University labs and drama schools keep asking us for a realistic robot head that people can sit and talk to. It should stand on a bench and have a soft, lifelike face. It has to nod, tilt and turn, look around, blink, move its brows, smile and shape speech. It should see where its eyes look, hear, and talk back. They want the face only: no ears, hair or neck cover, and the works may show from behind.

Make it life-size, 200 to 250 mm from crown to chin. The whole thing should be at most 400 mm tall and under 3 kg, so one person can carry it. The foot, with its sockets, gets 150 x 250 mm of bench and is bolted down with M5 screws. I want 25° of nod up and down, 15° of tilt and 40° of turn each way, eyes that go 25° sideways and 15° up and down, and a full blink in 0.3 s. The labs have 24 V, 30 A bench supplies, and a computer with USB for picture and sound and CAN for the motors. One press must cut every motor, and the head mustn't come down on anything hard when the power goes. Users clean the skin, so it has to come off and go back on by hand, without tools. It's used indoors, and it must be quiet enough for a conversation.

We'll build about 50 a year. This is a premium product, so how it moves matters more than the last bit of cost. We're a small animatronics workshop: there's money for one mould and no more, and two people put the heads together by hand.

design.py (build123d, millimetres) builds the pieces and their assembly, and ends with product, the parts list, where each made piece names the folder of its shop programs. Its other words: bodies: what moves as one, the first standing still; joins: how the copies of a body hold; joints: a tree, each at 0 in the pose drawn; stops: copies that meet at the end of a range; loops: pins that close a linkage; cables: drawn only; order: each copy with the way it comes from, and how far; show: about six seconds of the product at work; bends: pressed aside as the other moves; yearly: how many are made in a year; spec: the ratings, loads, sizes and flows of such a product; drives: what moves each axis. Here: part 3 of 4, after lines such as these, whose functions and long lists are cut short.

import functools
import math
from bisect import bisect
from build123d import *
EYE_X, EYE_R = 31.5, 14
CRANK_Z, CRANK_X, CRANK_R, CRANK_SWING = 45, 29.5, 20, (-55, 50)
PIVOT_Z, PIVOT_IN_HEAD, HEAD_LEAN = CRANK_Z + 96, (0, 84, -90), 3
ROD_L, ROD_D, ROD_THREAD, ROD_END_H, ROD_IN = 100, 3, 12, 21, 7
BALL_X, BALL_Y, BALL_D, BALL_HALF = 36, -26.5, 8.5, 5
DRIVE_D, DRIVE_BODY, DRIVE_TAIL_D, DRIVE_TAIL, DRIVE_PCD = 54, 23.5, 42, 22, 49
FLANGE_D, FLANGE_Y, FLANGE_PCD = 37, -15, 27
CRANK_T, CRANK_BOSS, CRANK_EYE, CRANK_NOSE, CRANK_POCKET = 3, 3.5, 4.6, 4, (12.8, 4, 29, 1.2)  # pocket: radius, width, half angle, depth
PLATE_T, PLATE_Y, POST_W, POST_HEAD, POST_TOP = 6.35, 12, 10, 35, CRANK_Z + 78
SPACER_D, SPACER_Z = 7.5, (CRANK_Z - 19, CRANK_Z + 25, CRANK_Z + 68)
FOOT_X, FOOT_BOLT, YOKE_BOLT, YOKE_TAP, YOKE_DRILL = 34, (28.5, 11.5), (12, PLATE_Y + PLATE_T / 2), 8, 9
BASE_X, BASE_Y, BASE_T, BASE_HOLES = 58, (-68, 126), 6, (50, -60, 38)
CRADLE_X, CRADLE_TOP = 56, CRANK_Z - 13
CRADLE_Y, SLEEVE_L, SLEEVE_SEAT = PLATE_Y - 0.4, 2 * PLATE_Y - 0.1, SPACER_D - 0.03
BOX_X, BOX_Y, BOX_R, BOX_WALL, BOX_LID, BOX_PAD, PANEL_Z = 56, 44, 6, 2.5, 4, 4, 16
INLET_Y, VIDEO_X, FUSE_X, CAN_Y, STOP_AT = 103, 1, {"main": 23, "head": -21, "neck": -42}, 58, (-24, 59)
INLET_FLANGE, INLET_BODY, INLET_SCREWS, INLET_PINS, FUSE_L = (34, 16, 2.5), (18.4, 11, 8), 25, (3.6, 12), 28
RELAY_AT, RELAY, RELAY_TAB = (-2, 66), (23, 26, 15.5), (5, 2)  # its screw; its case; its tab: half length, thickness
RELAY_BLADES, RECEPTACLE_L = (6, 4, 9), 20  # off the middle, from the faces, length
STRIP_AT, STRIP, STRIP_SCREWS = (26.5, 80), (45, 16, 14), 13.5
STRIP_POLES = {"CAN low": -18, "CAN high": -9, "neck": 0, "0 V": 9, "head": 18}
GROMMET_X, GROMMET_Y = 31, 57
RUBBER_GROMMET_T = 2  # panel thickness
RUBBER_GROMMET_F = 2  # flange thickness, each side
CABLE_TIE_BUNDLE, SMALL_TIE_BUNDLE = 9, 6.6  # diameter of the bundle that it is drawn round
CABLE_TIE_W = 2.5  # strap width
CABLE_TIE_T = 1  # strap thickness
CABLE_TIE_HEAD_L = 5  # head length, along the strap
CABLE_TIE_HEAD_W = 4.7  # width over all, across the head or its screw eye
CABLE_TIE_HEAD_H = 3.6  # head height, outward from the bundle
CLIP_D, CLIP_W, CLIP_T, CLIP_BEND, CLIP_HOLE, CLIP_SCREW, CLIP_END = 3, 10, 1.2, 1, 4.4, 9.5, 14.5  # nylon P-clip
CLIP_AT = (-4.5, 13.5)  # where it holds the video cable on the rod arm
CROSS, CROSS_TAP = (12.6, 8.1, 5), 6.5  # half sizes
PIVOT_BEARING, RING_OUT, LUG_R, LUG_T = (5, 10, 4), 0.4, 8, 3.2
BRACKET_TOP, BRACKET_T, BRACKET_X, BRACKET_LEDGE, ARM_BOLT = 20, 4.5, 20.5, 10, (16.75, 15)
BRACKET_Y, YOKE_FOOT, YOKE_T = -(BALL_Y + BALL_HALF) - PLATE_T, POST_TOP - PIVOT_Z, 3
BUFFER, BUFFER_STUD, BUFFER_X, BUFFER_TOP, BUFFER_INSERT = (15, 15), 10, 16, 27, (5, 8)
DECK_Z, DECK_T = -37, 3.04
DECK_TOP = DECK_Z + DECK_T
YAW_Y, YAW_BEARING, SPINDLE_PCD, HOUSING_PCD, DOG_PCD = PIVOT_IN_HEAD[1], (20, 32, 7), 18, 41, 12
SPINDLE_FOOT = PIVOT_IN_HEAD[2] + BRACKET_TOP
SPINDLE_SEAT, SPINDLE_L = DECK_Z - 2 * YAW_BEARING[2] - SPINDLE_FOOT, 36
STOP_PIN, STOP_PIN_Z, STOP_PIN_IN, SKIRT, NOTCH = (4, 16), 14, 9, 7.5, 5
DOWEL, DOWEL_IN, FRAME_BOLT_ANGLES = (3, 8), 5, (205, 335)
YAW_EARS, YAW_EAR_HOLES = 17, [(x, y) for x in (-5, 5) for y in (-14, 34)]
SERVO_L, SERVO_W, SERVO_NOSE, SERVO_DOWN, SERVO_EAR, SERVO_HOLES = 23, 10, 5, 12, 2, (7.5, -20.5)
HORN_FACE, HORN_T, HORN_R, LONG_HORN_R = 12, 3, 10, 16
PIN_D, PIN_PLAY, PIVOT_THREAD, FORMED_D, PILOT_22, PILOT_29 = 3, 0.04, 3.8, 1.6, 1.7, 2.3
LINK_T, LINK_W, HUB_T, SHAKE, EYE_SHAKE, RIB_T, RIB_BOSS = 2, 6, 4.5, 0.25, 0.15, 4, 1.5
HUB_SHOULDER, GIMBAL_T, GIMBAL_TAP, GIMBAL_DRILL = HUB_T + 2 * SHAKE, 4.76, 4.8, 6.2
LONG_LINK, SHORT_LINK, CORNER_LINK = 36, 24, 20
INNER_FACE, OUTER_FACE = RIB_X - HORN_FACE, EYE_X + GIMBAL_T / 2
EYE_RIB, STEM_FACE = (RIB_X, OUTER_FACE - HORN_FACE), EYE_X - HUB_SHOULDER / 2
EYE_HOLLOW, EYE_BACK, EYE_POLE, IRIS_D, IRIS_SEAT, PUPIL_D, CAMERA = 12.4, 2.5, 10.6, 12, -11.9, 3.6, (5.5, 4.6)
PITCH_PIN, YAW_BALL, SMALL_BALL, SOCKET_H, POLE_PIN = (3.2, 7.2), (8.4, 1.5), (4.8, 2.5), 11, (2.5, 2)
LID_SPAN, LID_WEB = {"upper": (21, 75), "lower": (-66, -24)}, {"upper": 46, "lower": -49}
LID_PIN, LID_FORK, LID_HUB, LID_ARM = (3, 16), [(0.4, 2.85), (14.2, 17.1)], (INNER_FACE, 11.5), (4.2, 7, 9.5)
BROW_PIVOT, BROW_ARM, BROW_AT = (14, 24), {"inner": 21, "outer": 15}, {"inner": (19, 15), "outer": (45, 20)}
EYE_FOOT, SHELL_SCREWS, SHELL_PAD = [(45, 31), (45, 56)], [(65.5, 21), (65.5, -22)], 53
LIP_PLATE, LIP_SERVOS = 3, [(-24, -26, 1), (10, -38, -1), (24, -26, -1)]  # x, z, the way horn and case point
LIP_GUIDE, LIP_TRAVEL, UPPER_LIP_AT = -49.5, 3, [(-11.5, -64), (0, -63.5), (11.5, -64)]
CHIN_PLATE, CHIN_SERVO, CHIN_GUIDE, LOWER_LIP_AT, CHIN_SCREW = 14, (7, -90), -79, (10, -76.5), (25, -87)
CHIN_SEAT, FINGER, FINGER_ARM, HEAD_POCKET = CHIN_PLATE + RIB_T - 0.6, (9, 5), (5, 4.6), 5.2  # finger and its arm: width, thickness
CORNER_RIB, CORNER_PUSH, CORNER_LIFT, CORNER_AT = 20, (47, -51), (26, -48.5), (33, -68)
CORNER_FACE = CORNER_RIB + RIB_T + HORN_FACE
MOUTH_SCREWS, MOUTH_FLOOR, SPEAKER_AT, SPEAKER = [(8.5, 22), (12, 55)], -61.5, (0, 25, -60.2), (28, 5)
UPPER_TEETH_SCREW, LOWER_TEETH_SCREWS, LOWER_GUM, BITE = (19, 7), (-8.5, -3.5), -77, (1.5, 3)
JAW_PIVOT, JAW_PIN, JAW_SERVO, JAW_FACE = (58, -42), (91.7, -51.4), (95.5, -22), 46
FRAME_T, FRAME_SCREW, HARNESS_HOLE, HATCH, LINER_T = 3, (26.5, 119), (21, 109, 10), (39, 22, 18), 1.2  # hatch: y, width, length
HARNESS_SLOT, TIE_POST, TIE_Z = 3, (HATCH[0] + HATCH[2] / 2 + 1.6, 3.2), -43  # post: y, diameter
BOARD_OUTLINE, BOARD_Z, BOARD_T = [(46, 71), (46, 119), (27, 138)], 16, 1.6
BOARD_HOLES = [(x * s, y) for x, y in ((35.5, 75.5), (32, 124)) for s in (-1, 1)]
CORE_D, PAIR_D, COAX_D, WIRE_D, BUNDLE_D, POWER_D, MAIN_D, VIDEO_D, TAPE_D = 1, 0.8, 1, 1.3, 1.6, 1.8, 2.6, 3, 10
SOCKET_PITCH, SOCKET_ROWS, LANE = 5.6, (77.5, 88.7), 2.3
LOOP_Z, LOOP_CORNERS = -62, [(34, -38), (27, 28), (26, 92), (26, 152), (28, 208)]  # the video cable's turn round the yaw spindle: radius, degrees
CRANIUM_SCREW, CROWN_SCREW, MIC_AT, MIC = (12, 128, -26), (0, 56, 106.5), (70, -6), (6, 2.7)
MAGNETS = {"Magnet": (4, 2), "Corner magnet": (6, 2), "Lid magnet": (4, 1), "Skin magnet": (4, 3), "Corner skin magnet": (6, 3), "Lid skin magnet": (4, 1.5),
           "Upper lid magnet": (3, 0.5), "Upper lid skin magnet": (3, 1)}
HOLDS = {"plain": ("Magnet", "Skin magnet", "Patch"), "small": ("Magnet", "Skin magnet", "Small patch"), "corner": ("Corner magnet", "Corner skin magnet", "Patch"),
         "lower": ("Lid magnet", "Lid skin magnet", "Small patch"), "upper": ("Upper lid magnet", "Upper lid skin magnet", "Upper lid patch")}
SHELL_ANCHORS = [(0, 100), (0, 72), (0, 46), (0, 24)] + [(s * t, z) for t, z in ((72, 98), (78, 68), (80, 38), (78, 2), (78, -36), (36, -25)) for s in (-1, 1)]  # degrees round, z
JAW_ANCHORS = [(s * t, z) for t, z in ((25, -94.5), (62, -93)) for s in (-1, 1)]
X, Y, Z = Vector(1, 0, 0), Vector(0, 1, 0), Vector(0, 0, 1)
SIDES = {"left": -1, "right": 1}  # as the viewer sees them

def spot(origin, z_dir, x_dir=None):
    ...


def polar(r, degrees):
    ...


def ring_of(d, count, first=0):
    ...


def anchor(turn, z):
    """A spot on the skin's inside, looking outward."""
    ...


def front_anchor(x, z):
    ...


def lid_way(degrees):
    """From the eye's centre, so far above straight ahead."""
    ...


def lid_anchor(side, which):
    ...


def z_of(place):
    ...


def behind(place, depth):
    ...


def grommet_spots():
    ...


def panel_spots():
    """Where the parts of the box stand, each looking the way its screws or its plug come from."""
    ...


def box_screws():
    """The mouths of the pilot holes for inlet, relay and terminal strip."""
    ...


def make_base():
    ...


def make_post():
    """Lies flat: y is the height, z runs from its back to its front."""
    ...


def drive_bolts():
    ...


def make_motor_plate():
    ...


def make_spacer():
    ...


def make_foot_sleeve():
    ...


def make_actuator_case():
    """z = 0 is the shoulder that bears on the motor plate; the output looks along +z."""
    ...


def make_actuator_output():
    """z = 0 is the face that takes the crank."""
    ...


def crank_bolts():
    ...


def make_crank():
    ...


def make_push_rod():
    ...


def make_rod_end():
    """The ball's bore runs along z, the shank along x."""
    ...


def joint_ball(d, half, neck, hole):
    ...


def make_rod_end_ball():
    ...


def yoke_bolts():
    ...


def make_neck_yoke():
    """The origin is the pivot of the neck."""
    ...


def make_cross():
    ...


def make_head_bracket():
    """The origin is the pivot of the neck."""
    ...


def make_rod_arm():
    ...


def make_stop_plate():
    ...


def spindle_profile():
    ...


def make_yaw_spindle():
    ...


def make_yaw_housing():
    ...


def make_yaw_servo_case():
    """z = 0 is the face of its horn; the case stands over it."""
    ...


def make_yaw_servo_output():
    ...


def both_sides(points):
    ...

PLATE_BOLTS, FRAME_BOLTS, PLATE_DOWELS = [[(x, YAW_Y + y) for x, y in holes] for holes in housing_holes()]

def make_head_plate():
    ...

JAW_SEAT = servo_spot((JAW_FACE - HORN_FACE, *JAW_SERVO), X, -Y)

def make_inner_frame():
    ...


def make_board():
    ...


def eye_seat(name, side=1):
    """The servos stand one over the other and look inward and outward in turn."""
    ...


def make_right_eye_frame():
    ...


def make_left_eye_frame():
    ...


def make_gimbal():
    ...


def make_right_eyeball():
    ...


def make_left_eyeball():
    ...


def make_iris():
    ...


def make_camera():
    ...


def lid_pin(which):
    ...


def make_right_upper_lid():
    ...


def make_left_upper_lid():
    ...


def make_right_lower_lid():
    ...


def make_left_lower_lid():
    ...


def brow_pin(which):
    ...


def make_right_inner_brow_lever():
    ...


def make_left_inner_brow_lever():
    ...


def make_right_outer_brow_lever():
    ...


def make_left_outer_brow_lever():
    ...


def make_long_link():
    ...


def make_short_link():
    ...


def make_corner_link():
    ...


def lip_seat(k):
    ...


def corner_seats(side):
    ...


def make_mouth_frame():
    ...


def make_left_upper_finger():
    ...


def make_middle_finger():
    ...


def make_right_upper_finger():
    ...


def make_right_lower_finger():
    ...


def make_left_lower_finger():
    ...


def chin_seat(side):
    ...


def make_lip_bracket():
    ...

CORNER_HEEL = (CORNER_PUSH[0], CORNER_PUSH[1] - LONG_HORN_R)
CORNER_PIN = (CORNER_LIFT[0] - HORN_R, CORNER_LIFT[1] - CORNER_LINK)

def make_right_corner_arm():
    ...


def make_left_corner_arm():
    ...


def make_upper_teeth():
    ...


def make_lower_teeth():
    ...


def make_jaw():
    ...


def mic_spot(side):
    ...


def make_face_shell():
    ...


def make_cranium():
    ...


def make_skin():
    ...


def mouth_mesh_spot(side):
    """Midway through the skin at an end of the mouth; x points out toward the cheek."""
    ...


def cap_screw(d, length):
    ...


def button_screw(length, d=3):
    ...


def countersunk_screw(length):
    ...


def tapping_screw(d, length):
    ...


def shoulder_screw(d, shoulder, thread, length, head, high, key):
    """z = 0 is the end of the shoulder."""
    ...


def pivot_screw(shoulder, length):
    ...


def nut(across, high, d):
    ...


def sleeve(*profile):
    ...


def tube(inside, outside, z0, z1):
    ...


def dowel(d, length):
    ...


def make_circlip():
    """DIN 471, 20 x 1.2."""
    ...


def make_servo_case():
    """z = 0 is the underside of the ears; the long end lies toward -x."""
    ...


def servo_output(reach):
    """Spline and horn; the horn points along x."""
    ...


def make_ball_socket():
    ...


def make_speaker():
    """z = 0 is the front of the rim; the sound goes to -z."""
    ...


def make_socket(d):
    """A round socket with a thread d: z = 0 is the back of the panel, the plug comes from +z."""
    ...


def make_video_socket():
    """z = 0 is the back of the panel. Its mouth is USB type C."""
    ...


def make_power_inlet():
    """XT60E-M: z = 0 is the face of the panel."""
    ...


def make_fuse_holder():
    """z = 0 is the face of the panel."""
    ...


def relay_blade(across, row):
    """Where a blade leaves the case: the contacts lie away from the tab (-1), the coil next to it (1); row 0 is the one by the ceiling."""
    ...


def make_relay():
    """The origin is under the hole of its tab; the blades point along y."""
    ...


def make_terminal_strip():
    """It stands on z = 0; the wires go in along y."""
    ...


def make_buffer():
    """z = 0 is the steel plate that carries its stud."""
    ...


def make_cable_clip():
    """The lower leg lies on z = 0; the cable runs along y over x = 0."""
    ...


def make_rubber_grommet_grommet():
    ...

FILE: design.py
def make_cable_tie_tie(bundle):
    r = bundle / 2
    with BuildPart() as tie:
        with Locations((-r - CABLE_TIE_T / 2, 0, -r - CABLE_TIE_HEAD_H / 2)):
            Box(CABLE_TIE_HEAD_L, CABLE_TIE_HEAD_W, CABLE_TIE_HEAD_H)
            fillet(tie.edges().filter_by(Axis.Z), CABLE_TIE_HEAD_L / 5)
            fillet(tie.faces().sort_by(Axis.Z)[0].edges(), CABLE_TIE_T / 3)
            Box(CABLE_TIE_T * 2, CABLE_TIE_W + 0.6, CABLE_TIE_HEAD_H, mode=Mode.SUBTRACT)  # the slot for the tail
            Box(CABLE_TIE_T, CABLE_TIE_W, CABLE_TIE_HEAD_H)  # the tail, cut flush
        with BuildSketch(Plane.XZ):  # the strap leaves the head sideways and comes back down into it
            Circle(r + CABLE_TIE_T)
            with Locations((-(r + CABLE_TIE_T) / 2, -(r + CABLE_TIE_T) / 2)):
                Rectangle(r + CABLE_TIE_T, r + CABLE_TIE_T)
            Circle(r, mode=Mode.SUBTRACT)
            with Locations((-r / 2, -r / 2)):
                Rectangle(r, r, mode=Mode.SUBTRACT)
        extrude(amount=CABLE_TIE_W / 2, both=True)
    return tie.part


def make_stop_button():
    """z = 0 is the face of the panel."""
    return sleeve((0, -24), (7.5, -24), (7.5, -10), (8, -10), (8, 0), (9.5, 0), (9.5, 5), (6, 5), (6, 10), (12, 10), (12, 14), (9, 17), (0, 18))


# ---------------------------------------------------------------- where each copy stands, what it moves with, and when it goes in
BENCH = Location()
PIVOT = Pos(0, 0, PIVOT_Z)
HEAD_AT = PIVOT * Rot(0, HEAD_LEAN, 0) * Pos(*(-v for v in PIVOT_IN_HEAD))
NECK_PIVOT = HEAD_AT * Pos(*PIVOT_IN_HEAD)
LID_SHUT = 37  # here the margins meet: the controller keeps the upper lid's fall and the lower lid's rise together within it
SERVO_TORQUE, SERVO_RATED, SERVO_SPEED = 0.45, 0.15, 500  # N m, N m, degrees a second
places, bodies, joins, joints, loops, stops, drives, leads, skin_inserts = {}, {"base": []}, [], [], [], [], [], {}, []


def point(at, frame=HEAD_AT):
    return [round(v, 3) for v in (frame * Pos(Vector(at))).position]


def heading(way, frame=HEAD_AT):
    return [round(v, 5) for v in ((frame * Pos(Vector(way))).position - frame.position).normalized()]


def copy(piece, body, place=BENCH, frame=HEAD_AT):
    places.setdefault(piece, []).append(frame * place)
    name = f"{piece}-{len(places[piece])}"
    bodies.setdefault(body, []).append(name)
    return name


def put(steps, names, way=None, travel=30, frame=HEAD_AT):
    """A step of the order: from one way, or by a list of moves from its place outward."""
    step = {"put": [names] if isinstance(names, str) else list(names)}
    if isinstance(way, list):
        step["path"] = [[round(v * move.length, 3) for v in heading(move, frame)] for move in way]
    elif way:
        step |= {"from": heading(way, frame), "travel": travel}
    steps.append(step)
    return names


def fit(steps, piece, body, *spots, travel=25, frame=HEAD_AT):
    """Copies that go in along their own axis: screws, nuts, pins, magnets."""
    return [put(steps, copy(piece, body, place, frame), z_of(place), travel, frame) for place in spots]


def inserts(steps, host, body, *spots, piece="Insert M2", frame=HEAD_AT):
    """Brass inserts, pressed hot into a printed piece."""
    joins.extend([name, host, "press"] for name in fit(steps, piece, body, *spots, travel=5, frame=frame))


def group(steps, name, inner, way, travel=30, frame=HEAD_AT):
    steps.append({"group": name, "steps": inner})
    put(steps, "@" + name, way, travel, frame)


def hinge(name, on, moves, at, axis, span=None, frame=HEAD_AT, kind="hinge"):
    joints.append({"name": name, "type": kind, "on": on, "moves": moves, "at": point(at, frame), "axis": heading(axis, frame)} | ({"range": [round(v, 1) for v in span]} if span else {}))


def loop(first, second, at, axis, frame=HEAD_AT, **more):
    loops.append({"between": [first, second], "at": point(at, frame), "axis": heading(axis, frame)} | more)


def drive(joint, motor, ratio=1.0):
    drives.append({"joint": joint, "by": motor, "rated": round(SERVO_RATED * ratio, 2), "peak": round(SERVO_TORQUE * ratio, 2), "speed": round(SERVO_SPEED / ratio), "brake": False})


def reach(centre, radius, axis, about, target, length):
    """The way a crank must point, near the given one, for its pin to lie at that length from the target."""
    to = target - centre
    flat = to - axis * to.dot(axis)
    spread = math.degrees(math.acos((radius**2 + to.length**2 - length**2) / (2 * radius * flat.length)))
    return max((flat.normalized().rotate(Axis((0, 0, 0), axis), way * spread) for way in (-1, 1)), key=about.dot)


def servo(steps, name, on, seat, way, kind="Face servo"):
    """A servo with its ear screws; its horn points that way."""
    out = z_of(seat)
    motor = put(steps, [copy(kind + " case", on, seat), copy(kind + " output", name + " horn", spot(seat.position, out, way))], out, 40)
    fit(steps, "Servo screw", on, *[seat * Pos(x, 0, SERVO_EAR) for x in SERVO_HOLES])
    leads[name] = (on, seat)
    return motor


def hold_skin(steps, body, piece, place, hold="plain"):
    """A magnet in a cup of a shell or lever, and its mate and patch in the skin."""
    kind, its_mate, its_patch = HOLDS[hold]
    magnet, = fit(steps, kind, body, place * Pos(0, 0, -MAGNETS[kind][1]), travel=8)
    mate, mesh = copy(its_mate, body, place), copy(its_patch, body, place * Pos(0, 0, MAGNETS[its_mate][1]))  # both go with the cup that drags them and the skin round them
    joins.extend([[magnet, piece, "glue"], [mate, magnet, "magnet"], [mesh, mate, "glue"]])
    skin_inserts.append((mate, mesh, place, body))

def four_bar(steps, name, seat, about, pivot, pin, kind, length, span):
    """A servo that swings a lever through a link. Gives the steps that hook the link on, for when the lever is there."""
    out, later = z_of(seat), []
    centre = seat.position + out * HORN_FACE
    pivot, pin = Vector(centre.X, *pivot), Vector(centre.X, *pin)
    way = reach(centre, HORN_R, out, about, pin, length)
    crank, along = centre + way * HORN_R, (pin - centre - way * HORN_R).normalized()
    motor = servo(steps, name, "head", seat, way)
    put(later, copy(kind, name + " link", spot(crank + out * SHAKE, out, along)), out, 15)
    fit(later, "Horn screw", name + " horn", spot(crank, out))
    fit(later, "Link screw", name, spot(pin, out))
    ends = [reach(centre, HORN_R, out, way, pivot + (pin - pivot).rotate(Axis.X, a), length) for a in span]
    turns = [math.degrees(math.atan2(way.cross(e).X, way.dot(e))) for e in ends]
    hinge(name + " motor", "head", name + " horn", centre, X, (min(turns) - 1, max(turns) + 1))
    hinge(name + " link", name + " horn", name + " link", crank + out * (SHAKE + LINK_T / 2), X)
    loop(name + " link", name, pin + out * (SHAKE + LINK_T / 2), X)
    drive(name, motor, abs((pin - pivot).cross(along).X / (way * HORN_R).cross(along).X))
    return later


def lay_neck(order):
    b, frame_steps = dict(frame=BENCH), []
    base = put(order, copy("Base", "base", **b))
    at, seats = panel_spots(), [Pos(side * BUFFER_X, BALL_Y, BUFFER_TOP - BUFFER[1]) for side in SIDES.values()]
    for side in (-1, 1):
        joins.append([*fit(order, "Foot sleeve", "base", spot((side * FOOT_BOLT[0], SLEEVE_L / 2, FOOT_BOLT[1]), -Y), travel=30, **b), base, "press"])
    inserts(order, base, "base", *seats, piece="Insert M4", **b)
    for name, piece, its_nut in (("video", "Video socket", "Socket nut"), ("can", "CAN socket", "CAN socket nut")):
        put(order, copy(piece, "base", at[name] * Pos(0, 0, -BOX_WALL), **b), -z_of(at[name]), 12, **b)
        fit(order, its_nut, "base", at[name], **b)
    fit(order, "Stop button", "base", Pos(*STOP_AT, CRADLE_TOP), travel=40, **b)
    fit(order, "Stop button nut", "base", spot((*STOP_AT, CRADLE_TOP - BOX_LID), -Z), **b)
    for name in FUSE_X:
        fit(order, "Fuse holder" if name == "main" else "Branch fuse holder", "base", at[name], travel=35, **b)
        fit(order, "Fuse holder nut", "base", spot(behind(at[name], BOX_WALL), -Y), travel=FUSE_L, **b)
    for name, piece, thick in (("inlet", "Power inlet socket", INLET_FLANGE[2]), ("relay", "Relay", RELAY_TAB[1]), ("strip", "Terminal strip", 3)):
        fit(order, piece, "base", at[name], **b)
        fit(order, "Frame screw", "base", *[place * Pos(0, 0, thick) for place in box_screws()[name]], **b)
    for place in grommet_spots():
        joins.append([*fit(order, "Grommet", "base", place, **b), base, "snap"])
        order.append({"put": [copy("Cable tie", "base", place * Pos(0, 0, -RUBBER_GROMMET_T - RUBBER_GROMMET_F - CABLE_TIE_HEAD_W / 2) * Rot(-90, 0, 0), **b)], "in_place": "tied"})  # a pull on the leads ends here
    upright = lambda y: spot((0, y, 0), -Y, X)
    put(frame_steps, copy("Motor plate", "base", upright(PLATE_Y + PLATE_T), **b))
    motors, cranks = {}, {}
    for name, side in SIDES.items():
        centre, ball = Vector(side * CRANK_X, BALL_Y, CRANK_Z), Vector(*point((side * BALL_X, BALL_Y, 0), NECK_PIVOT))
        way = reach(centre, CRANK_R, Y, X * -side, ball, ROD_L)
        face = spot((centre.X, FLANGE_Y, CRANK_Z), -Y, way)
        case = spot((centre.X, PLATE_Y, CRANK_Z), -Y, X)
        motors[name] = [copy("Neck actuator case", "base", case, **b), copy("Neck actuator output", name + " crank", face, **b)]
        put(frame_steps, motors[name], -Y, 40, **b)
        fit(frame_steps, "Cover screw", "base", *[case * Pos(x, y, DRIVE_BODY - 2) for x, y in ring_of(DRIVE_PCD, 3, 90)], **b)
        cranks[name] = (face, centre + way * CRANK_R, ball)
    fit(frame_steps, "Screw M3x12", "base", *[spot((x, PLATE_Y + PLATE_T, z), Y) for x, z in drive_bolts()], **b)
    put(frame_steps, [copy("Spacer", "base", spot((0, PLATE_Y, z), -Y), **b) for z in SPACER_Z], -Y, 40, **b)
    put(frame_steps, copy("Post", "base", upright(-PLATE_Y), **b), -Y, **b)
    fit(frame_steps, "Screw M4x35", "base", *[spot((0, PLATE_Y + PLATE_T, z), Y) for z in SPACER_Z], travel=45, **b)
    group(order, "neck frame", frame_steps, Z, 40, **b)
    fit(order, "Screw M4x35", "base", *[spot((side * FOOT_BOLT[0], -PLATE_Y - PLATE_T, FOOT_BOLT[1]), -Y) for side in (-1, 1)], travel=45, **b)
    fit(order, "Buffer", "base", *seats, travel=11, **b)

    def bearings(steps, holder, held_by, way, half, frame):
        spots = [spot(way * side * half, way * side) for side in (-1, 1)]
        for place in spots:
            rings = put(steps, [copy("Pivot bearing outer ring", held_by, place, frame), copy("Pivot bearing inner ring", "cross", place, frame)], z_of(place), 15, frame)
            joins.append([rings[0], holder, "press"])
        return spots

    yoke = put(order, copy("Neck yoke", "base", PIVOT, **b), Z, **b)
    fit(order, "Button screw M3x10", "base", *[Pos(x, y, POST_TOP + YOKE_T) for x, y in yoke_bolts()], **b)
    spots = bearings(order, yoke, "base", Y, CROSS[1], NECK_PIVOT)
    put(order, copy("Cross", "cross", frame=NECK_PIVOT), Z)
    fit(order, "Trunnion screw", "cross", *spots, frame=NECK_PIVOT)
    steps = []
    bracket = put(steps, copy("Head bracket", "bracket", frame=NECK_PIVOT))
    spindle, = fit(steps, "Yaw spindle", "bracket", Pos(0, YAW_Y, SPINDLE_FOOT))
    fit(steps, "Countersunk screw M3x10", "bracket", *[spot((x, y, BRACKET_TOP - BRACKET_T), -Z) for x, y in ring_of(SPINDLE_PCD, 4, 45)], frame=NECK_PIVOT)
    for x, y in ring_of(DOG_PCD, 2):
        joins.append([*fit(steps, "Drive pin", "bracket", Pos(x, YAW_Y + y, SPINDLE_FOOT + SPINDLE_L - 6)), spindle, "press"])
    joins.append([*fit(steps, "Stop pin", "bracket", spot((0, YAW_Y + spindle_profile()[7][0] - STOP_PIN_IN, SPINDLE_FOOT + STOP_PIN_Z), Y)), spindle, "press"])
    spots = bearings(steps, bracket, "bracket", X, CROSS[0], NECK_PIVOT)
    group(order, "head bracket", steps, Z, 40)
    fit(order, "Trunnion screw", "cross", *spots, frame=NECK_PIVOT)
    for piece, way, back_at, thick in (("Rod arm", -Y, -BRACKET_Y, PLATE_T), ("Stop plate", Y, BRACKET_Y + DECK_T, DECK_T)):
        put(order, copy(piece, "bracket", spot(Y * back_at, -Y, X), NECK_PIVOT), way, 20)
        fit(order, "Screw M4x12", "bracket", *[spot(Vector(side * ARM_BOLT[0], 0, ARM_BOLT[1]) + way * (BRACKET_Y + thick), way) for side in (-1, 1)], frame=NECK_PIVOT)
    clip = NECK_PIVOT * spot((CLIP_AT[0], -BRACKET_Y - PLATE_T, CLIP_AT[1]), -Y, X)
    fit(order, "Cable clip", "bracket", clip, **b)
    fit(order, "Button screw M4x8", "bracket", clip * Pos(CLIP_SCREW, 0, 2 * CLIP_T + 0.2), **b)
    # The cranks share their stroke between both axes: the controller keeps pitch / 30 + roll / 20 within 1, counted from upright
    hinge("neck roll", "base", "cross", (0, 0, 0), Y, (-20 - HEAD_LEAN, 20 - HEAD_LEAN), NECK_PIVOT)
    hinge("neck pitch", "cross", "bracket", (0, 0, 0), X, (-30, 30), NECK_PIVOT)
    joints[-1]["after"] = {"neck roll": -HEAD_LEAN}
    for name, (face, low, high) in cranks.items():
        crank, rod, along, steps = name + " crank", name + " push rod", (high - low).normalized(), []
        lug, = fit(order, "Crank", crank, face, **b)
        fit(order, "Countersunk screw M3x8", crank, *[face * Pos(x, y, CRANK_T) for x, y in crank_bolts()], **b)
        put(steps, copy("Push rod", rod, spot(low + along * (ROD_END_H - ROD_IN), along), **b))
        for at, way, body in ((low, along, crank), (high, -along, "bracket")):
            fit(steps, "Lock nut", rod, spot(at + way * (ROD_END_H + 1.5), -way), **b)
            put(steps, [copy("Rod end", rod, spot(at, -Y, way), **b), copy("Rod end ball", body, spot(at, -Y), **b)], -way, 15, **b)
        group(order, rod, steps, -Y, 20, **b)
        fit(order, "Button screw M3x16", crank, spot(low - Y * BALL_HALF, -Y), **b)
        fit(order, "Button screw M3x16", "bracket", spot(high - Y * BALL_HALF, -Y), **b)
        level = math.degrees(math.asin((low.Z - CRANK_Z) / CRANK_R))
        hinge(crank, "base", crank, face.position, Y * SIDES[name], [end - level for end in CRANK_SWING], **b)
        stops.append({"joint": crank, "at": joints[-1]["range"][0], "between": [lug, "Post-1"]})
        hinge(rod, crank, rod, low, along, kind="ball", **b)
        loop(rod, "bracket", high, along, type="ball", **b)
    # Two actuators of 3 N m (7 at peak), capped at 1.3 by their drivers, push on cranks of 20 mm, 26.5 mm ahead of the pivot and 36 mm beside it.
    # They work together for pitch and against each other for roll; each axis is listed with one of them
    drives.append({"joint": "neck pitch", "by": motors["left"], "with": "neck roll", "rated": 3.2, "peak": 3.2, "speed": 90, "brake": False})
    drives.append({"joint": "neck roll", "by": motors["right"], "with": "neck pitch", "rated": 4.3, "peak": 4.3, "speed": 90, "brake": False})
    steps = []
    housing = put(steps, copy("Yaw housing", "head", Pos(0, YAW_Y, DECK_Z)))
    for k in (2, 1):
        place = Pos(0, YAW_Y, DECK_Z - k * YAW_BEARING[2])
        put(steps, [copy("Yaw bearing outer ring", "head", place), copy("Yaw bearing inner ring", "bracket", place)], Z)
    for x, y in PLATE_DOWELS:
        joins.append([*fit(steps, "Dowel", "head", Pos(x, y, DECK_Z - DOWEL_IN)), housing, "press"])
    group(order, "yaw housing", steps, Z, 40)
    fit(order, "Circlip", "bracket", Pos(0, YAW_Y, DECK_Z), travel=15)
    hinge("neck yaw", "bracket", "head", (0, YAW_Y, DECK_Z - YAW_BEARING[2]), Z, (-45, 45))


def lay_finger(steps, name, on, host, seat, way, guide, piece, tip):
    centre = seat.position - Y * HORN_FACE
    pin = centre + way * HORN_R
    inserts(steps, host, on, spot((pin.X, pin.Y, guide), -Y))
    motor = servo(steps, name, on, seat, way)
    later, aside = [], []
    hold_skin(aside, name, put(aside, copy(piece, name)), front_anchor(*tip), "small")
    group(later, name, aside, -Y, 20)
    fit(later, "Horn screw", name + " horn", spot(pin, -Y))
    fit(later, "Link screw", on, spot((pin.X, pin.Y, guide), -Y))
    swing = math.degrees(math.asin(LIP_TRAVEL / HORN_R))
    hinge(name, on, name + " horn", centre, Y * -way.X, (-swing, swing))  # + lifts the lip; with the jaw shut the lips meet before both reach their ends
    hinge(name + " finger", name + " horn", name, pin - Y * (SHAKE + LINK_T / 2), Y)
    loop(name, on, (pin.X, pin.Y - SHAKE - LINK_T / 2, guide), Y, type="slot", along=heading(Z))
    drive(name, motor)
    return later


def lay_corner(steps, name, side):
    """A five-bar: one horn pushes the arm fore and aft, the other lifts it by a link. The controller keeps the corner within 12 mm of its rest."""
    out, (push, lift), aside = X * side, corner_seats(side), []
    heel, pin, crank = (Vector(side * CORNER_FACE, *at) for at in (CORNER_HEEL, CORNER_PIN, (CORNER_PIN[0], CORNER_LIFT[1])))
    drive(name + " draw", servo(steps, name + " draw", "head", push, -Z, "Corner servo"))
    drive(name + " lift", servo(steps, name + " lift", "head", lift, -Y))
    arm = put(aside, copy(name.split()[0].title() + " corner arm", name))
    inserts(aside, arm, name, spot(pin, out))
    hold_skin(aside, name, arm, front_anchor(side * CORNER_AT[0], CORNER_AT[1]), "corner")
    group(steps, name, aside, out, 30)
    fit(steps, "Horn screw", name + " draw horn", spot(heel, out))
    put(steps, copy("Corner link", name + " link", spot(crank + out * SHAKE, out, -Z)), out, 15)
    fit(steps, "Horn screw", name + " lift horn", spot(crank, out))
    fit(steps, "Link screw", name, spot(pin, out))
    middle = out * (SHAKE + LINK_T / 2)
    hinge(name + " draw", "head", name + " draw horn", push.position + out * HORN_FACE, X, (-48, 48))  # 12 mm each way
    hinge(name + " lift", "head", name + " lift horn", lift.position + out * HORN_FACE, -X, (-52, 52))  # 12 mm each way
    hinge(name + " arm", name + " draw horn", name, heel + middle, X)
    hinge(name + " link", name + " lift horn", name + " link", crank + middle, X)
    loop(name + " link", name, pin + middle, X)


def lay_deck(order):
    mouth, later = [], []
    frame = put(mouth, copy("Mouth frame", "head"))
    jaw_hubs = [spot((side * (JAW_FACE - HUB_T - SHAKE), *JAW_PIVOT), X * side) for side in (-1, 1)]
    inserts(mouth, frame, "head", *jaw_hubs)
    joins.append([put(mouth, copy("Speaker", "head", Pos(*SPEAKER_AT)), [Z * 4, Y * 65]), frame, "glue"])
    for k, (name, piece) in enumerate((("left upper lip", "Left upper finger"), ("middle upper lip", "Middle finger"), ("right upper lip", "Right upper finger"))):
        later += lay_finger(mouth, name, "head", frame, lip_seat(k), X * LIP_SERVOS[k][2], LIP_GUIDE, piece, UPPER_LIP_AT[k])
    put(mouth, copy("Upper teeth", "head"), -Z)
    fit(mouth, "Servo screw", "head", *[spot((x, y, MOUTH_FLOOR - 2), -Z) for x, y in both_sides([UPPER_TEETH_SCREW])])
    mouth += later
    for name, side in SIDES.items():
        lay_corner(mouth, name + " mouth corner", side)
    put(order, copy("Head plate", "head", Pos(0, 0, DECK_Z)), Z)
    fit(order, "Screw M3x8", "head", *[Pos(x, y, DECK_TOP) for x, y in PLATE_BOLTS])
    group(order, "mouth", mouth, [Z * -4, Y * -80])
    fit(order, "Frame screw", "head", *[Pos(x, y, DECK_TOP) for x, y in both_sides(MOUTH_SCREWS)])
    order.append({"put": [copy("Small cable tie", "head", spot((0, TIE_POST[0] - VIDEO_D / 2, TIE_Z), -Y, X))], "in_place": "tied"})  # it keeps a pull off the video plug
    steps = []
    put(steps, copy("Inner frame", "head"))
    jaw_link = four_bar(steps, "jaw", JAW_SEAT, -Y, JAW_PIVOT, JAW_PIN, "Short link", SHORT_LINK, (0, 18))
    group(order, "inner frame", steps, Z, 40)
    fit(order, "Screw M3x12", "head", *[Pos(x, y, DECK_TOP + FRAME_T) for x, y in FRAME_BOLTS])
    fit(order, "Screw M3x6", "head", *[Pos(x, y, DECK_TOP + FRAME_T) for x, y in both_sides([FRAME_SCREW])])
    horn = Pos(0, YAW_Y, SPINDLE_FOOT + SPINDLE_L + 0.5)
    motor = put(order, [copy("Yaw servo case", "head", horn), copy("Yaw servo output", "bracket", horn)], Z, 70)
    fit(order, "Frame screw", "head", *[horn * Pos(x, y, YAW_EARS + 2.5) for x, y in YAW_EAR_HOLES], travel=40)
    order.append({"put": [copy("Cable tie", "head", Pos(*HARNESS_HOLE[:2], DECK_TOP + FRAME_T + CABLE_TIE_HEAD_W / 2) * Rot(90, 0, 0))], "in_place": "tied"})  # it keeps a pull off the board's plugs
    drives.append({"joint": "neck yaw", "by": motor, "rated": 1.1, "peak": 3.4, "speed": 120, "brake": False})
    steps, chin, later = [], [], []
    jaw = put(steps, copy("Jaw", "jaw"))
    inserts(steps, jaw, "jaw", spot((JAW_FACE, *JAW_PIN), X))
    for a in JAW_ANCHORS:
        hold_skin(steps, "jaw", jaw, anchor(*a))
    bracket = put(chin, copy("Lip bracket", "jaw"))
    for name, side in SIDES.items():
        later += lay_finger(chin, name + " lower lip", "jaw", bracket, chin_seat(side), X * side, CHIN_GUIDE, name.title() + " lower finger", (side * LOWER_LIP_AT[0], LOWER_LIP_AT[1]))
    group(steps, "lower lip", chin + later, Y, 80)
    fit(steps, "Frame screw", "jaw", *[spot((side * CHIN_SCREW[0], CHIN_SEAT, CHIN_SCREW[1]), Y) for side in (-1, 1)])
    put(steps, copy("Lower teeth", "jaw"), Z)
    fit(steps, "Servo screw", "jaw", *[Pos(0, y, LOWER_GUM + 2) for y in LOWER_TEETH_SCREWS])
    group(order, "jaw", steps, [Z * -22, Y * -110])
    fit(order, "Hub screw", "head", *jaw_hubs)
    order += jaw_link
    # The controller opens the jaw to 26 - |yaw| / 2 - nod / 5 degrees at most (nod: pitch downward), and always to 6.
    # At any tilt, chin, skin and lip servos then stay clear of the push rods and their ends
    hinge("jaw", "head", "jaw", (JAW_FACE - HUB_T / 2, *JAW_PIVOT), X, (0, 18))


def lay_eye(order, name, side):
    out, centre, steps, later, title = X * side, X * side * EYE_X, [], {}, name.title()
    frame = put(steps, copy(title + " eye frame", "head"))
    hubs = {"gimbal": spot(out * STEM_FACE, out), "inner": spot((side * (INNER_FACE + HUB_T + SHAKE), *BROW_PIVOT), -out), "outer": spot((side * (OUTER_FACE - HUB_T - SHAKE), *BROW_PIVOT), out)}
    inserts(steps, frame, "head", *hubs.values())
    spans = {"upper lid": (-8, LID_SHUT), "lower lid": (-12, 8), "eye pitch": (-20, 20), "inner brow": (-10, 10), "outer brow": (-16, 16)}
    for part, about, pivot, pin, kind, length in (
            ("lower lid", Z, (0, 0), lid_pin("lower"), "Long link", LONG_LINK), ("upper lid", Z, (0, 0), lid_pin("upper"), "Long link", LONG_LINK), ("eye pitch", -Z, (0, 0), PITCH_PIN, "Long link", LONG_LINK),
            ("inner brow", Z, BROW_PIVOT, brow_pin("inner"), "Short link", SHORT_LINK), ("outer brow", -Z, BROW_PIVOT, brow_pin("outer"), "Short link", SHORT_LINK)):
        later[part] = four_bar(steps, f"{name} {part}", eye_seat(part, side), about, pivot, pin, kind, length, spans[part])
    eye, gimbal, rod, seat = name + " eye yaw", name + " eye pitch", name + " eye rod", eye_seat("eye yaw", side)
    motor = servo(steps, eye, "head", seat, Z)
    put(steps, copy("Gimbal", gimbal, Pos(centre)), out)
    fit(steps, "Hub screw", "head", hubs["gimbal"])
    steps += later["eye pitch"]
    hinge(gimbal, "head", gimbal, centre, X, spans["eye pitch"])
    aside, link_steps = [], []
    ball = put(aside, copy(title + " eyeball", eye, Pos(centre)))
    for piece in ("Camera", "Iris"):
        joins.append([put(aside, copy(piece, eye, Pos(centre)), -Y, 15), ball, "glue"])
    front, rear = centre + Vector(side * YAW_BALL[0], YAW_BALL[1], 0), seat.position + out * (HORN_FACE + SMALL_BALL[1]) + Z * HORN_R
    along = (rear - front).normalized()
    put(link_steps, copy("Eye rod", rod, spot((front + rear) / 2 - along * 12, along)))
    for at, way, axis, body in ((front, along, Z, eye), (rear, -along, out, eye + " horn")):
        fit(link_steps, "Eye rod nut", rod, spot(at + way * (SOCKET_H + 1), -way), travel=10)
        put(link_steps, [copy("Ball link socket", rod, spot(at, axis - way * axis.dot(way), way)), copy("Ball link ball", body, spot(at, axis))], -way, 12)
    group(steps, name + " eyeball", aside, -Y, 70)
    fit(steps, "Pole screw", gimbal, *[spot(centre + way * (EYE_POLE - EYE_SHAKE), way) for way in (Z, -Z)], travel=9)
    group(steps, rod, link_steps, [Y * 8, out * 30])
    fit(steps, "Eye screw", eye, spot(front + Z * SMALL_BALL[1], Z))
    fit(steps, "Screw M2x8", eye + " horn", spot(rear + out * SMALL_BALL[1], out))
    hinge(eye, gimbal, eye, centre, Z, (-30, 30))
    hinge(eye + " motor", "head", eye + " horn", rear - Z * HORN_R, X, (-27, 27))
    hinge(rod, eye + " horn", rod, rear, along, kind="ball")
    loop(rod, eye, front, along, type="ball")
    drive(eye, motor, YAW_BALL[0] / HORN_R)
    for which in ("upper", "lower"):
        body, aside = f"{name} {which} lid", []
        shell = put(aside, copy(f"{title} {which} lid", body))
        inserts(aside, shell, body, spot((side * INNER_FACE, *lid_pin(which)), -out))
        hold_skin(aside, body, shell, lid_anchor(side, which), which)
        group(steps, body, aside, lid_way(sum(LID_SPAN[which]) / 2), 25)
        hinge(body, "head", body, out * (LID_HUB[1] + 1.5 if which == "upper" else sum(LID_HUB) / 2), X, spans[which + " lid"])
    joins.append([*fit(steps, "Lid pin", "head", spot(out * (LID_FORK[0][0] + LID_FORK[1][1] + LID_PIN[1]) / 2, -out)), frame, "press"])
    steps += later["upper lid"] + later["lower lid"]
    for which in BROW_AT:
        body, aside, way = f"{name} {which} brow", [], z_of(hubs[which])
        arm = put(aside, copy(f"{title} {which} brow lever", body))
        inserts(aside, arm, body, spot((side * (INNER_FACE if which == "inner" else OUTER_FACE), *brow_pin(which)), way))
        hold_skin(aside, body, arm, front_anchor(side * BROW_AT[which][0], BROW_AT[which][1]), "small")
        group(steps, body, aside, way + Z * 0.5, 25)
        fit(steps, "Hub screw", "head", hubs[which])
        steps += later[which + " brow"]
        hinge(body, "head", body, behind(hubs[which], -HUB_T / 2), X, spans[which + " brow"])  # 5 mm or more each way
    group(order, name + " eye", steps, Z, 120)
    fit(order, "Screw M3x6", "head", *[Pos(side * x, y, DECK_TOP + FRAME_T) for x, y in EYE_FOOT])


def lay_covers(order):
    put(order, copy("Board", "head", Pos(0, 0, BOARD_Z)), Z)
    fit(order, "Frame screw", "head", *[Pos(x, y, BOARD_Z + BOARD_T) for x, y in BOARD_HOLES])
    steps = []
    shell = put(steps, copy("Face shell", "head"))
    for a in SHELL_ANCHORS:
        hold_skin(steps, "head", shell, anchor(*a))
    for side in (-1, 1):
        joins.append([*fit(steps, "Microphone", "head", mic_spot(side) * Pos(0, 0, -MIC[1]), travel=10), shell, "glue"])
    group(order, "face shell", steps, -Y, 130)
    fit(order, "Frame screw", "head", *[spot((side * (SHELL_PAD + 3), y, z), X * side) for y, z in SHELL_SCREWS for side in (-1, 1)])
    put(order, copy("Cranium", "head"), Y, 110)
    fit(order, "Frame screw", "head", Pos(*CROWN_SCREW) * Pos(0, 0, 3), *[spot((side * CRANIUM_SCREW[0], CRANIUM_SCREW[1] + 3, CRANIUM_SCREW[2]), Y) for side in (-1, 1)])
    steps = []
    skin = copy("Skin", "head")
    horseshoes = [copy("Mouth mesh", "head", mouth_mesh_spot(side)) for side in (-1, 1)]
    put(steps, [mesh for _, mesh, *_ in skin_inserts] + horseshoes)
    for mate, _, place, _ in skin_inserts:
        put(steps, mate, -z_of(place), 8)
    steps.append({"put": [skin], "in_place": "poured"})
    joins.extend([skin, name, "overmould"] for mate, mesh, _, body in skin_inserts if body == "head" for name in (mate, mesh))
    joins.extend([skin, name, "overmould"] for name in horseshoes)
    for name in SIDES:
        for piece in ("eyebrow", "lashes"):
            joins.append([put(steps, copy(f"{name.title()} {piece}", "head"), -Y, 15), skin, "sew"])
    group(order, "skin", steps, -Y, 130)


# Screws in metal go in with medium threadlocker. Rod ends and ball links are set on their threads, and locked by their nuts.
order = []
lay_neck(order)
lay_deck(order)
for eye_name, eye_side in SIDES.items():
    lay_eye(order, eye_name, eye_side)
lay_covers(order)


# ---------------------------------------------------------------- cables
# Sockets of the board: three groups of face servos, each on a converter and a serial bus of its own
GROUP_COLUMNS = {"lower lid": (5, 0), "upper lid": (5, 1), "inner brow": (4, 0), "mouth corner draw": (4, 1), "eye pitch": (3, 0), "outer brow": (3, 1), "eye yaw": (2, 0), "mouth corner lift": (2, 1)}
MIDDLE_COLUMNS = {"left upper lip": (-1, 0), "middle upper lip": (0, 0), "right upper lip": (1, 0), "left lower lip": (-1, 1), "jaw": (0, 1), "right lower lip": (1, 1)}
SERVO_SOCKETS = {group: {f"{group} {part}": (side * column * SOCKET_PITCH, SOCKET_ROWS[row]) for part, (column, row) in GROUP_COLUMNS.items()} for group, side in SIDES.items()}
SERVO_SOCKETS["middle"] = {name: (column * SOCKET_PITCH, SOCKET_ROWS[row]) for name, (column, row) in MIDDLE_COLUMNS.items()}
TOP_SOCKETS = {"left camera": (-42.4, 84.5), "right camera": (-36.6, 84.5), "video": (-39.5, 92.7), "speaker": (39.5, 83), "left microphone": (-23.4, 134), "right microphone": (-17.2, 134)}
UNDER_SOCKETS = {"supply": (21, 122), "host": (21, 128.2), "left actuator": (8.5, 133.5), "right actuator": (21, 134), "yaw servo": (8, 121.5)}
RED, YELLOW, GREEN, BLUE = "#c8201e", "#e0c020", "#1f8a4c", "#2a3fa8"
cables = []


def via(body, *corners):
    return [(body, Vector(*point(at, BENCH if body == "base" else HEAD_AT))) for at in corners]


def wires(d, colours, corners, parted=False):
    """Wires side by side along straight runs, with each corner rounded as widely as its runs allow. Parted wires take the last run alone."""
    runs = [b - a for (_, a), (_, b) in zip(corners, corners[1:])]
    room = [run.length / (1 if k in (0, len(runs) - 1) else 2) for k, run in enumerate(runs)]
    ways = [run.normalized() for run in runs]
    stops = [(*corners[0], ways[0])]
    for k, (body, at) in enumerate(corners[1:-1]):
        cut = min(room[k], room[k + 1])
        stops += [(body, at - ways[k] * cut, ways[k]), (body, at + ways[k + 1] * cut, ways[k + 1])]
    stops.append((*corners[-1], ways[-1]))
    stops = [stop for k, stop in enumerate(stops) if k == 0 or (stop[1] - stops[k - 1][1]).length > 0.5]
    spread = 0.52 * d / math.sin(math.pi / len(colours)) if len(colours) > 1 else 0
    for colour, (u, v) in zip(colours, ring_of(2 * spread, len(colours))):
        if colour is None:
            continue
        across, through = Vector(0.1, 1, 0.2), []
        for k, (body, at, way) in enumerate(stops):
            across = (across - way * across.dot(way)).normalized()
            aside = Vector() if parted and k >= len(stops) - 2 else across * u + way.cross(across) * v
            through.append([body, point(at + aside, BENCH), heading(way, BENCH)])
        cables.append({"d": d, "finish": colour + " rubber", "through": through})


def to_socket(name, over):
    servos = SERVO_SOCKETS["left"] | SERVO_SOCKETS["middle"] | SERVO_SOCKETS["right"]
    x, y = (TOP_SOCKETS | servos)[name]
    return via("head", (x, y, BOARD_Z + over), (x, y, BOARD_Z + BOARD_T + (5 if name in servos else 2.5)))


def from_under(name):
    return via("head", (*UNDER_SOCKETS[name], BOARD_Z - (9 if name == "supply" else 5)), (*UNDER_SOCKETS[name], -6))


def servo_lead(name, stub, over, *corners):
    """It leaves the servo's bottom near the long end."""
    body, seat = leads[name]
    start = [(seat * Pos(SERVO_NOSE - SERVO_L + 4, 0, -SERVO_DOWN - out)).position for out in (0, stub)]
    wires(CORE_D, [RED, "black", "white"], via(body, *start) + via("head", *corners) + to_socket(name, over))


def lane(k, over, low=-29, y=62):
    """Up between the eye frames, in the k-th place from the middle."""
    x = math.copysign(0.5 + LANE * abs(k), k)
    return (x, y, low), (x, y, BOARD_Z + over)


def hatch(k, start, over, front=False):
    """From the height start up through the hatch, and on along a lane; a second row lies in front of the first."""
    y, (low, high) = HATCH[0] + (1 if front else 4.5), lane(k, over, -26, 59) if front else lane(k, over)
    return (low[0], y, start), (low[0], y, low[2]), low, high


def wire_head():
    # On the left, the spare length of three leads loops out behind the skin
    spare = {"left lower lid": [(-36, 74, -25), (-45, 80, -30), (-46, 84, -48), (-57, 85, -48), (-64, 85, -34), (-59.5, 85, -17), (-51, 88, -12), (-51, 89, 36)],
             "left upper lid": [(-38, 74, 0), (-48, 82, -10), (-64, 82, -11), (-64, 82, 1), (-52, 81, 2), (-52, 80, 39)],
             "left mouth corner lift": [(-9.8, 38, -50), (-9.8, 50, -57.8), (-10, 63, -57.8), (-21, 76, -57.8), (-57, 88, -55), (-67.5, 88, -35), (-62.5, 88, -15), (-54, 86, -7), (-54, 83, 42)]}
    for name, s in SIDES.items():
        servo_lead(name + " lower lid", 6, 20, *spare.get(name + " lower lid", [(s * 35.5, 57, 36)]))
        servo_lead(name + " upper lid", 9, 23, *spare.get(name + " upper lid", [(s * 38.5, 56, 39)]))
        servo_lead(name + " inner brow", 6, 24, (s * 35.5, 64, 40))
        servo_lead(name + " eye yaw", 6, 15, (s * 4.5, 56, 31))
        servo_lead(name + " eye pitch", 6.5, 27, (s * 3.5, 53, 43))
        servo_lead(name + " outer brow", 6, 32, (s * 4.5, 68, 48))
        servo_lead(name + " upper lip", 7, 18, (s * 2.8, 34, -30), *lane(s, 18, -30))
        servo_lead(name + " lower lip", 17.5, 21, *hatch(3 * s, -60, 21)[1:])
        servo_lead(name + " mouth corner lift", 4.6, 26, *spare.get(name + " mouth corner lift", hatch(4 * s, -49, 26, True)))
        servo_lead(name + " mouth corner draw", 6, 22, *hatch(4 * s, -51, 22))
        across = [(s * 42, 56, 52), (s * 30, 78, 53)] if s > 0 else [(s * 42, 56, 31)]
        wires(COAX_D, ["black"], via(name + " eye yaw", (s * (EYE_X - 1.5), IRIS_SEAT + CAMERA[1], -1.5), (s * (EYE_X - 5.5), -1.5, -6))
              + via("head", (s * 26, 12, -8), (s * 33, 24, -15), (s * 42, 56, -15), *across) + to_socket(name + " camera", across[-1][2] - BOARD_Z))
        back = behind(mic_spot(s), MIC[1])
        ear = [(s * 49, 81, -17), (s * 72, 81, -17), (s * 72, 81, -29), (s * 47, 81, -29)] if s < 0 else []  # one lead loops out behind the skin
        wires(PAIR_D, ["black", "black"], via("head", back, (s * 48.5, back.Y + 1, back.Z), *ear, (s * 48.5, 84, 4), (s * 49, 94, 33)) + to_socket(name + " microphone", 17))
    servo_lead("middle upper lip", 6, 15, (-3.5, 28, -42), *hatch(-2, -42, 15))
    servo_lead("jaw", 7, 33, (14, 66, -5), (13, 66, 49))
    wires(PAIR_D, [RED, "black"], via("head", (5.1, SPEAKER_AT[1] + 8, SPEAKER_AT[2] + 2.6), (5.1, 33, -45), *hatch(2, -45, 40)) + to_socket("speaker", 40))
    wires(WIRE_D, [RED, "black", YELLOW], via("head", (0, YAW_Y + 30, -2), (0, YAW_Y + 36, -2), (*UNDER_SOCKETS["yaw servo"], 3), (*UNDER_SOCKETS["yaw servo"], BOARD_Z - 5)))


def terminal(pole, side, lead, dx=0, dz=0):
    """Into a pole of the strip, from the front (-1) or from behind (1)."""
    x, z = STRIP_AT[0] + STRIP_POLES[pole] + dx, CRADLE_TOP - BOX_LID - BOX_PAD - STRIP[2] / 2 + dz
    return [(x, STRIP_AT[1] + side * (STRIP[1] / 2 + out), z) for out in (lead, -6)]


def pair_to_strip(d, colours, run, poles, lead, dx=0, dz=0):
    """Two wires side by side, that part in the base and end in ferrules on two poles of the strip."""
    for its, pole in zip(([colours[0], None], [None, colours[1]]), poles):
        wires(d, its, run + via("base", *terminal(pole, -1, lead, dx, dz)), parted=True)

def wire_neck():
    down = lambda dx, dy: via("head", *[(HARNESS_HOLE[0] + dx, HARNESS_HOLE[1] + dy, z) for z in (-18, -36, -58)])
    tail_x, tail_y = DRIVE_TAIL_D / 2 - 4, PLATE_Y + 15
    side_lane = lambda dy, dz, *xs: [(x, GROMMET_Y + dy, PANEL_Z + dz) for x in xs]
    wires(BUNDLE_D, ["black", YELLOW, GREEN, BLUE, "#d8506a", "white"], from_under("left actuator") + down(-1.9, 0)
          + via("base", (18, 50, 116), (-5, 34, 94), (-50, tail_y, 72), (-78, tail_y, 38), (-CRANK_X - tail_x, tail_y, CRANK_Z)))
    wires(WIRE_D, [YELLOW, "black"], from_under("right actuator") + down(0.4, 3.05)
          + via("base", (14, 66, 140), (-12, 58, 124), (4, 44, 104), (14, 40, 66), (1, tail_y, 58), (1, tail_y, CRANK_Z), (CRANK_X - tail_x, tail_y, CRANK_Z)))
    taped = [(33, 38, 122), (46, 40, 93)]
    loop_out = lambda dy: via("base", *[(x, y + dy, z) for x, y, z in (*taped, (52, 41, 80), (80, 46, 70))])
    wires(TAPE_D, ["black"], via("base", *taped))  # cloth tape round the head's supply and CAN
    pair_to_strip(POWER_D, [RED, "black"], from_under("supply") + down(2, -1.65) + loop_out(2) + via("base", *side_lane(1.4, 1.3, 74, BOX_X + 3)), ("head", "0 V"), 13.6, 0, 1.1)
    pair_to_strip(WIRE_D, [YELLOW, GREEN], from_under("host") + down(2.7, 1.5) + loop_out(-1.5) + via("base", *side_lane(-1.8, 1.3, 74, 31)), ("CAN high", "CAN low"), 16.8)
    for side, run in ((-1, [(tail_x - CRANK_X, tail_y, CRANK_Z), (-2, tail_y, CRANK_Z), (GROMMET_X - 2, GROMMET_Y, CRANK_Z)]),
                      (1, [(CRANK_X + tail_x, tail_y, CRANK_Z), (68, tail_y, CRANK_Z), (68, GROMMET_Y, 58), (GROMMET_X + 2, GROMMET_Y, 58)])):
        pair_to_strip(POWER_D, [RED, "black"], via("base", *run, (GROMMET_X + 1.5 * side, GROMMET_Y - 2, PANEL_Z + 1)), ("neck", "0 V"), 2, side, -0.6)
    # The video cable is tied under the hatch, and clipped to the rod arm, which does not turn. Between them it makes one loose turn round the spindle,
    # which tightens and opens like a clock spring: 170 mm, of which it needs 141 at the yaw's hard stop
    tie_y, clip_y = TIE_POST[0] - (TIE_POST[1] + VIDEO_D) / 2, YAW_Y - BRACKET_Y - PLATE_T - CLIP_T - CLIP_D / 2
    turn = [(x, YAW_Y + y, LOOP_Z) for x, y in (polar(*corner) for corner in LOOP_CORNERS)]
    clipped = [(CLIP_AT[0], clip_y, z) for z in (LOOP_Z, *(PIVOT_IN_HEAD[2] + CLIP_AT[1] - dz for dz in (4.5, 18)))]
    wires(VIDEO_D, ["black"], to_socket("video", 50)[::-1] + via("head", (0, 54, 66), (0, 54, -6), (0, tie_y, -24), (0, tie_y, LOOP_Z), *turn[:3]) + via("bracket", *turn[3:], *clipped, (5, 44, -108))
          + via("base", (36, -41, 64), (74, -36, 8), *side_lane(0, -2, 76, 40), (22, GROMMET_Y, 2), (VIDEO_X, 64, 2), (VIDEO_X, 91, 2), (VIDEO_X, 103, PANEL_Z), (VIDEO_X, BASE_Y[1] - BOX_WALL - 12, PANEL_Z)))


def wire_box():
    at, (stop_x, stop_y), wall = panel_spots(), STOP_AT, BOX_WALL + 2 - BOX_X
    end = lambda name, *xyz: tuple((at[name] * Pos(*xyz)).position)
    blade = lambda across, row: [end("relay", *(relay_blade(across, row) + Y * out)) for out in (RELAY_BLADES[2], RECEPTACLE_L + 8.5)]
    pin = lambda side, out=0: end("inlet", side * INLET_PINS[0], 0, -INLET_PINS[1] - out)
    tab = lambda name, side: (FUSE_X[name] + side * 4.5, pin(-1)[1], PANEL_Z)  # each fuse is fed at its side, and feeds from its tip
    tip = lambda name: end(name, 0, 4.5, 2 - FUSE_L)
    for run in ([pin(-1), tab("main", 1)],
                [tip("main"), (22, 107, 2), (wall, 105, 2), *blade(-1, 1)[::-1]],
                [*blade(-1, 0), (wall, 104.5, 19), tab("neck", -1)],
                [tab("neck", 1), tab("head", -1)],
                [tip("main"), (21, 93, 5), (0, 70, 5.5), (-10, 63, 5.5), (stop_x + 7.5, stop_y, 11)],
                [*blade(1, 0), (wall, 60.5, 25), (-35.5, 60, 25), (stop_x - 7.5, stop_y + 1, 15)]):
        wires(MAIN_D, [RED], via("base", *run))
    wires(MAIN_D, ["black"], via("base", pin(1), *terminal("0 V", 1, 11.4, 0, 0.9)))
    wires(POWER_D, ["black"], via("base", *blade(1, 1), (wall, 76.5, 1.2), (-20, 91, 1.2), (28, 93, 1.2), *terminal("0 V", 1, 7, 0, -1.3)))
    wires(POWER_D, [RED], via("base", tip("neck"), (-40, 96, 5), (10, 96, 2), *terminal("neck", 1, 7)))
    wires(POWER_D, [RED], via("base", tip("head"), (-19, 100, 5), (10, 100, 2), (38, 98, 3), *terminal("head", 1, 7)))
    for k, (colour, pole) in enumerate(((YELLOW, "CAN high"), (GREEN, "CAN low"))):
        wires(WIRE_D, [colour], via("base", end("can", 3 * k - 1.5, 0, -BOX_WALL - 12), (-36, CAN_Y + 3 * k - 1.5, PANEL_Z), (-36, 64 + 3 * k, 6), (14 - 7 * k, 78 + 3 * k, 8), (17.5 - 9 * k, 93, 8), *terminal(pole, 1, 5)))


wire_head()
wire_neck()
wire_box()
if __name__ == "__main__":
    base = make_base()
    motor_plate = make_motor_plate()
    post = make_post()
    spacer = make_spacer()
    foot_sleeve = make_foot_sleeve()
    crank = make_crank()
    push_rod = make_push_rod()
    neck_yoke = make_neck_yoke()
    cross = make_cross()
    head_bracket = make_head_bracket()
    rod_arm = make_rod_arm()
    stop_plate = make_stop_plate()
    yaw_spindle = make_yaw_spindle()
    yaw_housing = make_yaw_housing()
    head_plate = make_head_plate()
    inner_frame = make_inner_frame()
    board = make_board()
    mouth_frame = make_mouth_frame()
    lip_bracket = make_lip_bracket()
    jaw = make_jaw()
    upper_teeth = make_upper_teeth()
    lower_teeth = make_lower_teeth()
    middle_finger = make_middle_finger()
    gimbal = make_gimbal()
    left_eyeball = make_left_eyeball()
    right_eyeball = make_right_eyeball()
    iris = make_iris()
    long_link = make_long_link()
    short_link = make_short_link()
    corner_link = make_corner_link()
    left_eye_frame = make_left_eye_frame()
    right_eye_frame = make_right_eye_frame()
    left_upper_lid = make_left_upper_lid()
    right_upper_lid = make_right_upper_lid()
    left_lower_lid = make_left_lower_lid()
    right_lower_lid = make_right_lower_lid()
    left_inner_brow_lever = make_left_inner_brow_lever()
    right_inner_brow_lever = make_right_inner_brow_lever()
    left_outer_brow_lever = make_left_outer_brow_lever()
    right_outer_brow_lever = make_right_outer_brow_lever()
    left_upper_finger = make_left_upper_finger()
    right_upper_finger = make_right_upper_finger()
    left_lower_finger = make_left_lower_finger()
    right_lower_finger = make_right_lower_finger()
    left_corner_arm = make_left_corner_arm()
    right_corner_arm = make_right_corner_arm()
    face_shell = make_face_shell()
    cranium = make_cranium()
    skin = make_skin()
    neck_actuator_case = make_actuator_case()
    neck_actuator_output = make_actuator_output()
    cover_screw = cap_screw(2, 8)
    yaw_servo_case = make_yaw_servo_case()
    yaw_servo_output = make_yaw_servo_output()
    face_servo_case = make_servo_case()
    face_servo_output = servo_output(HORN_R)
    corner_servo_case = make_servo_case()
    corner_servo_output = servo_output(LONG_HORN_R)
    rod_end = make_rod_end()
    rod_end_ball = make_rod_end_ball()
    ball_link_socket = make_ball_socket()
    ball_link_ball = joint_ball(*SMALL_BALL, 3, 2.05)
    pivot_bearing_outer_ring = sleeve((4.2, 0.4), (5, 0.4), (5, 3.6), (5.8, 3.6), (5.8, 4.4), (4.2, 4.4))
    pivot_bearing_inner_ring = tube(PIVOT_BEARING[0], 6.8, 0, PIVOT_BEARING[2] + 2 * RING_OUT)
    yaw_bearing_outer_ring = sleeve((12, 0.3), (14, 0.3), (14, 0), (16, 0), (16, 7), (14, 7), (14, 6.7), (12, 6.7))
    yaw_bearing_inner_ring = tube(YAW_BEARING[0], 23.8, 0, YAW_BEARING[2])
    circlip = make_circlip()
    camera = make_camera()
    speaker = make_speaker()
    microphone = dowel(*MIC)
    power_inlet_socket = make_power_inlet()
    video_socket = make_video_socket()
    socket_nut = nut(18, 2.5, 16)
    fuse_holder = make_fuse_holder()
    branch_fuse_holder = make_fuse_holder()
    fuse_holder_nut = nut(14, 2.5, 12)
    stop_button = make_stop_button()
    stop_button_nut = nut(18, 2.5, 16)
    magnet = dowel(*MAGNETS["Magnet"])
    corner_magnet = dowel(*MAGNETS["Corner magnet"])
    lid_magnet = dowel(*MAGNETS["Lid magnet"])
    lid_skin_magnet = dowel(*MAGNETS["Lid skin magnet"])
    upper_lid_magnet = dowel(*MAGNETS["Upper lid magnet"])
    upper_lid_skin_magnet = dowel(*MAGNETS["Upper lid skin magnet"])
    grommet = make_rubber_grommet_grommet()
    cable_tie = make_cable_tie_tie(CABLE_TIE_BUNDLE)
    trunnion_screw = shoulder_screw(4.98, PIVOT_BEARING[2] + 2 * RING_OUT, 3, 5.5, 7.5, 2.5, 2.5)
    horn_screw = pivot_screw(LINK_T + 2 * SHAKE, HORN_T)
    link_screw = pivot_screw(LINK_T + 2 * SHAKE, PIVOT_THREAD)
    hub_screw = pivot_screw(HUB_SHOULDER, PIVOT_THREAD)
    lid_pivot_pin = dowel(*LID_PIN)
    eye_screw = cap_screw(2, 9)
    eye_rod = dowel(2, 24)
    pole_screw = shoulder_screw(POLE_PIN[0] - PIN_PLAY, POLE_PIN[1], 2, PIVOT_THREAD, 4, 1, 1.3)
    stop_pin = dowel(*STOP_PIN)
    drive_pin = dowel(3, 10)
    lock_nut = nut(5.5, 1.5, 3)
    eye_rod_nut = nut(4, 1, 2)
    servo_screw = tapping_screw(2.2, 6.5)
    frame_screw = tapping_screw(2.9, 9.5)
    screw_m2x8 = cap_screw(2, 8)
    screw_m3x6 = cap_screw(3, 6)
    button_screw_m3x10 = button_screw(10)
    screw_m3x12 = cap_screw(3, 12)
    screw_m4x12 = cap_screw(4, 12)
    screw_m4x35 = cap_screw(4, 35)
    button_screw_m3x16 = button_screw(16)
    countersunk_screw_m3x8 = countersunk_screw(8)
    countersunk_screw_m3x10 = countersunk_screw(10)
    can_socket = make_socket(12)
    can_socket_nut = nut(14, 2.5, 12)
    relay = make_relay()
    terminal_strip = make_terminal_strip()
    buffer = make_buffer()
    cable_clip = make_cable_clip()
    small_cable_tie = make_cable_tie_tie(SMALL_TIE_BUNDLE)
    insert_m4 = tube(4, BUFFER_INSERT[0], -BUFFER_INSERT[1], 0)
    plate_dowel = dowel(*DOWEL)
    screw_m3x8 = cap_screw(3, 8)
    button_screw_m4x8 = button_screw(8, 4)
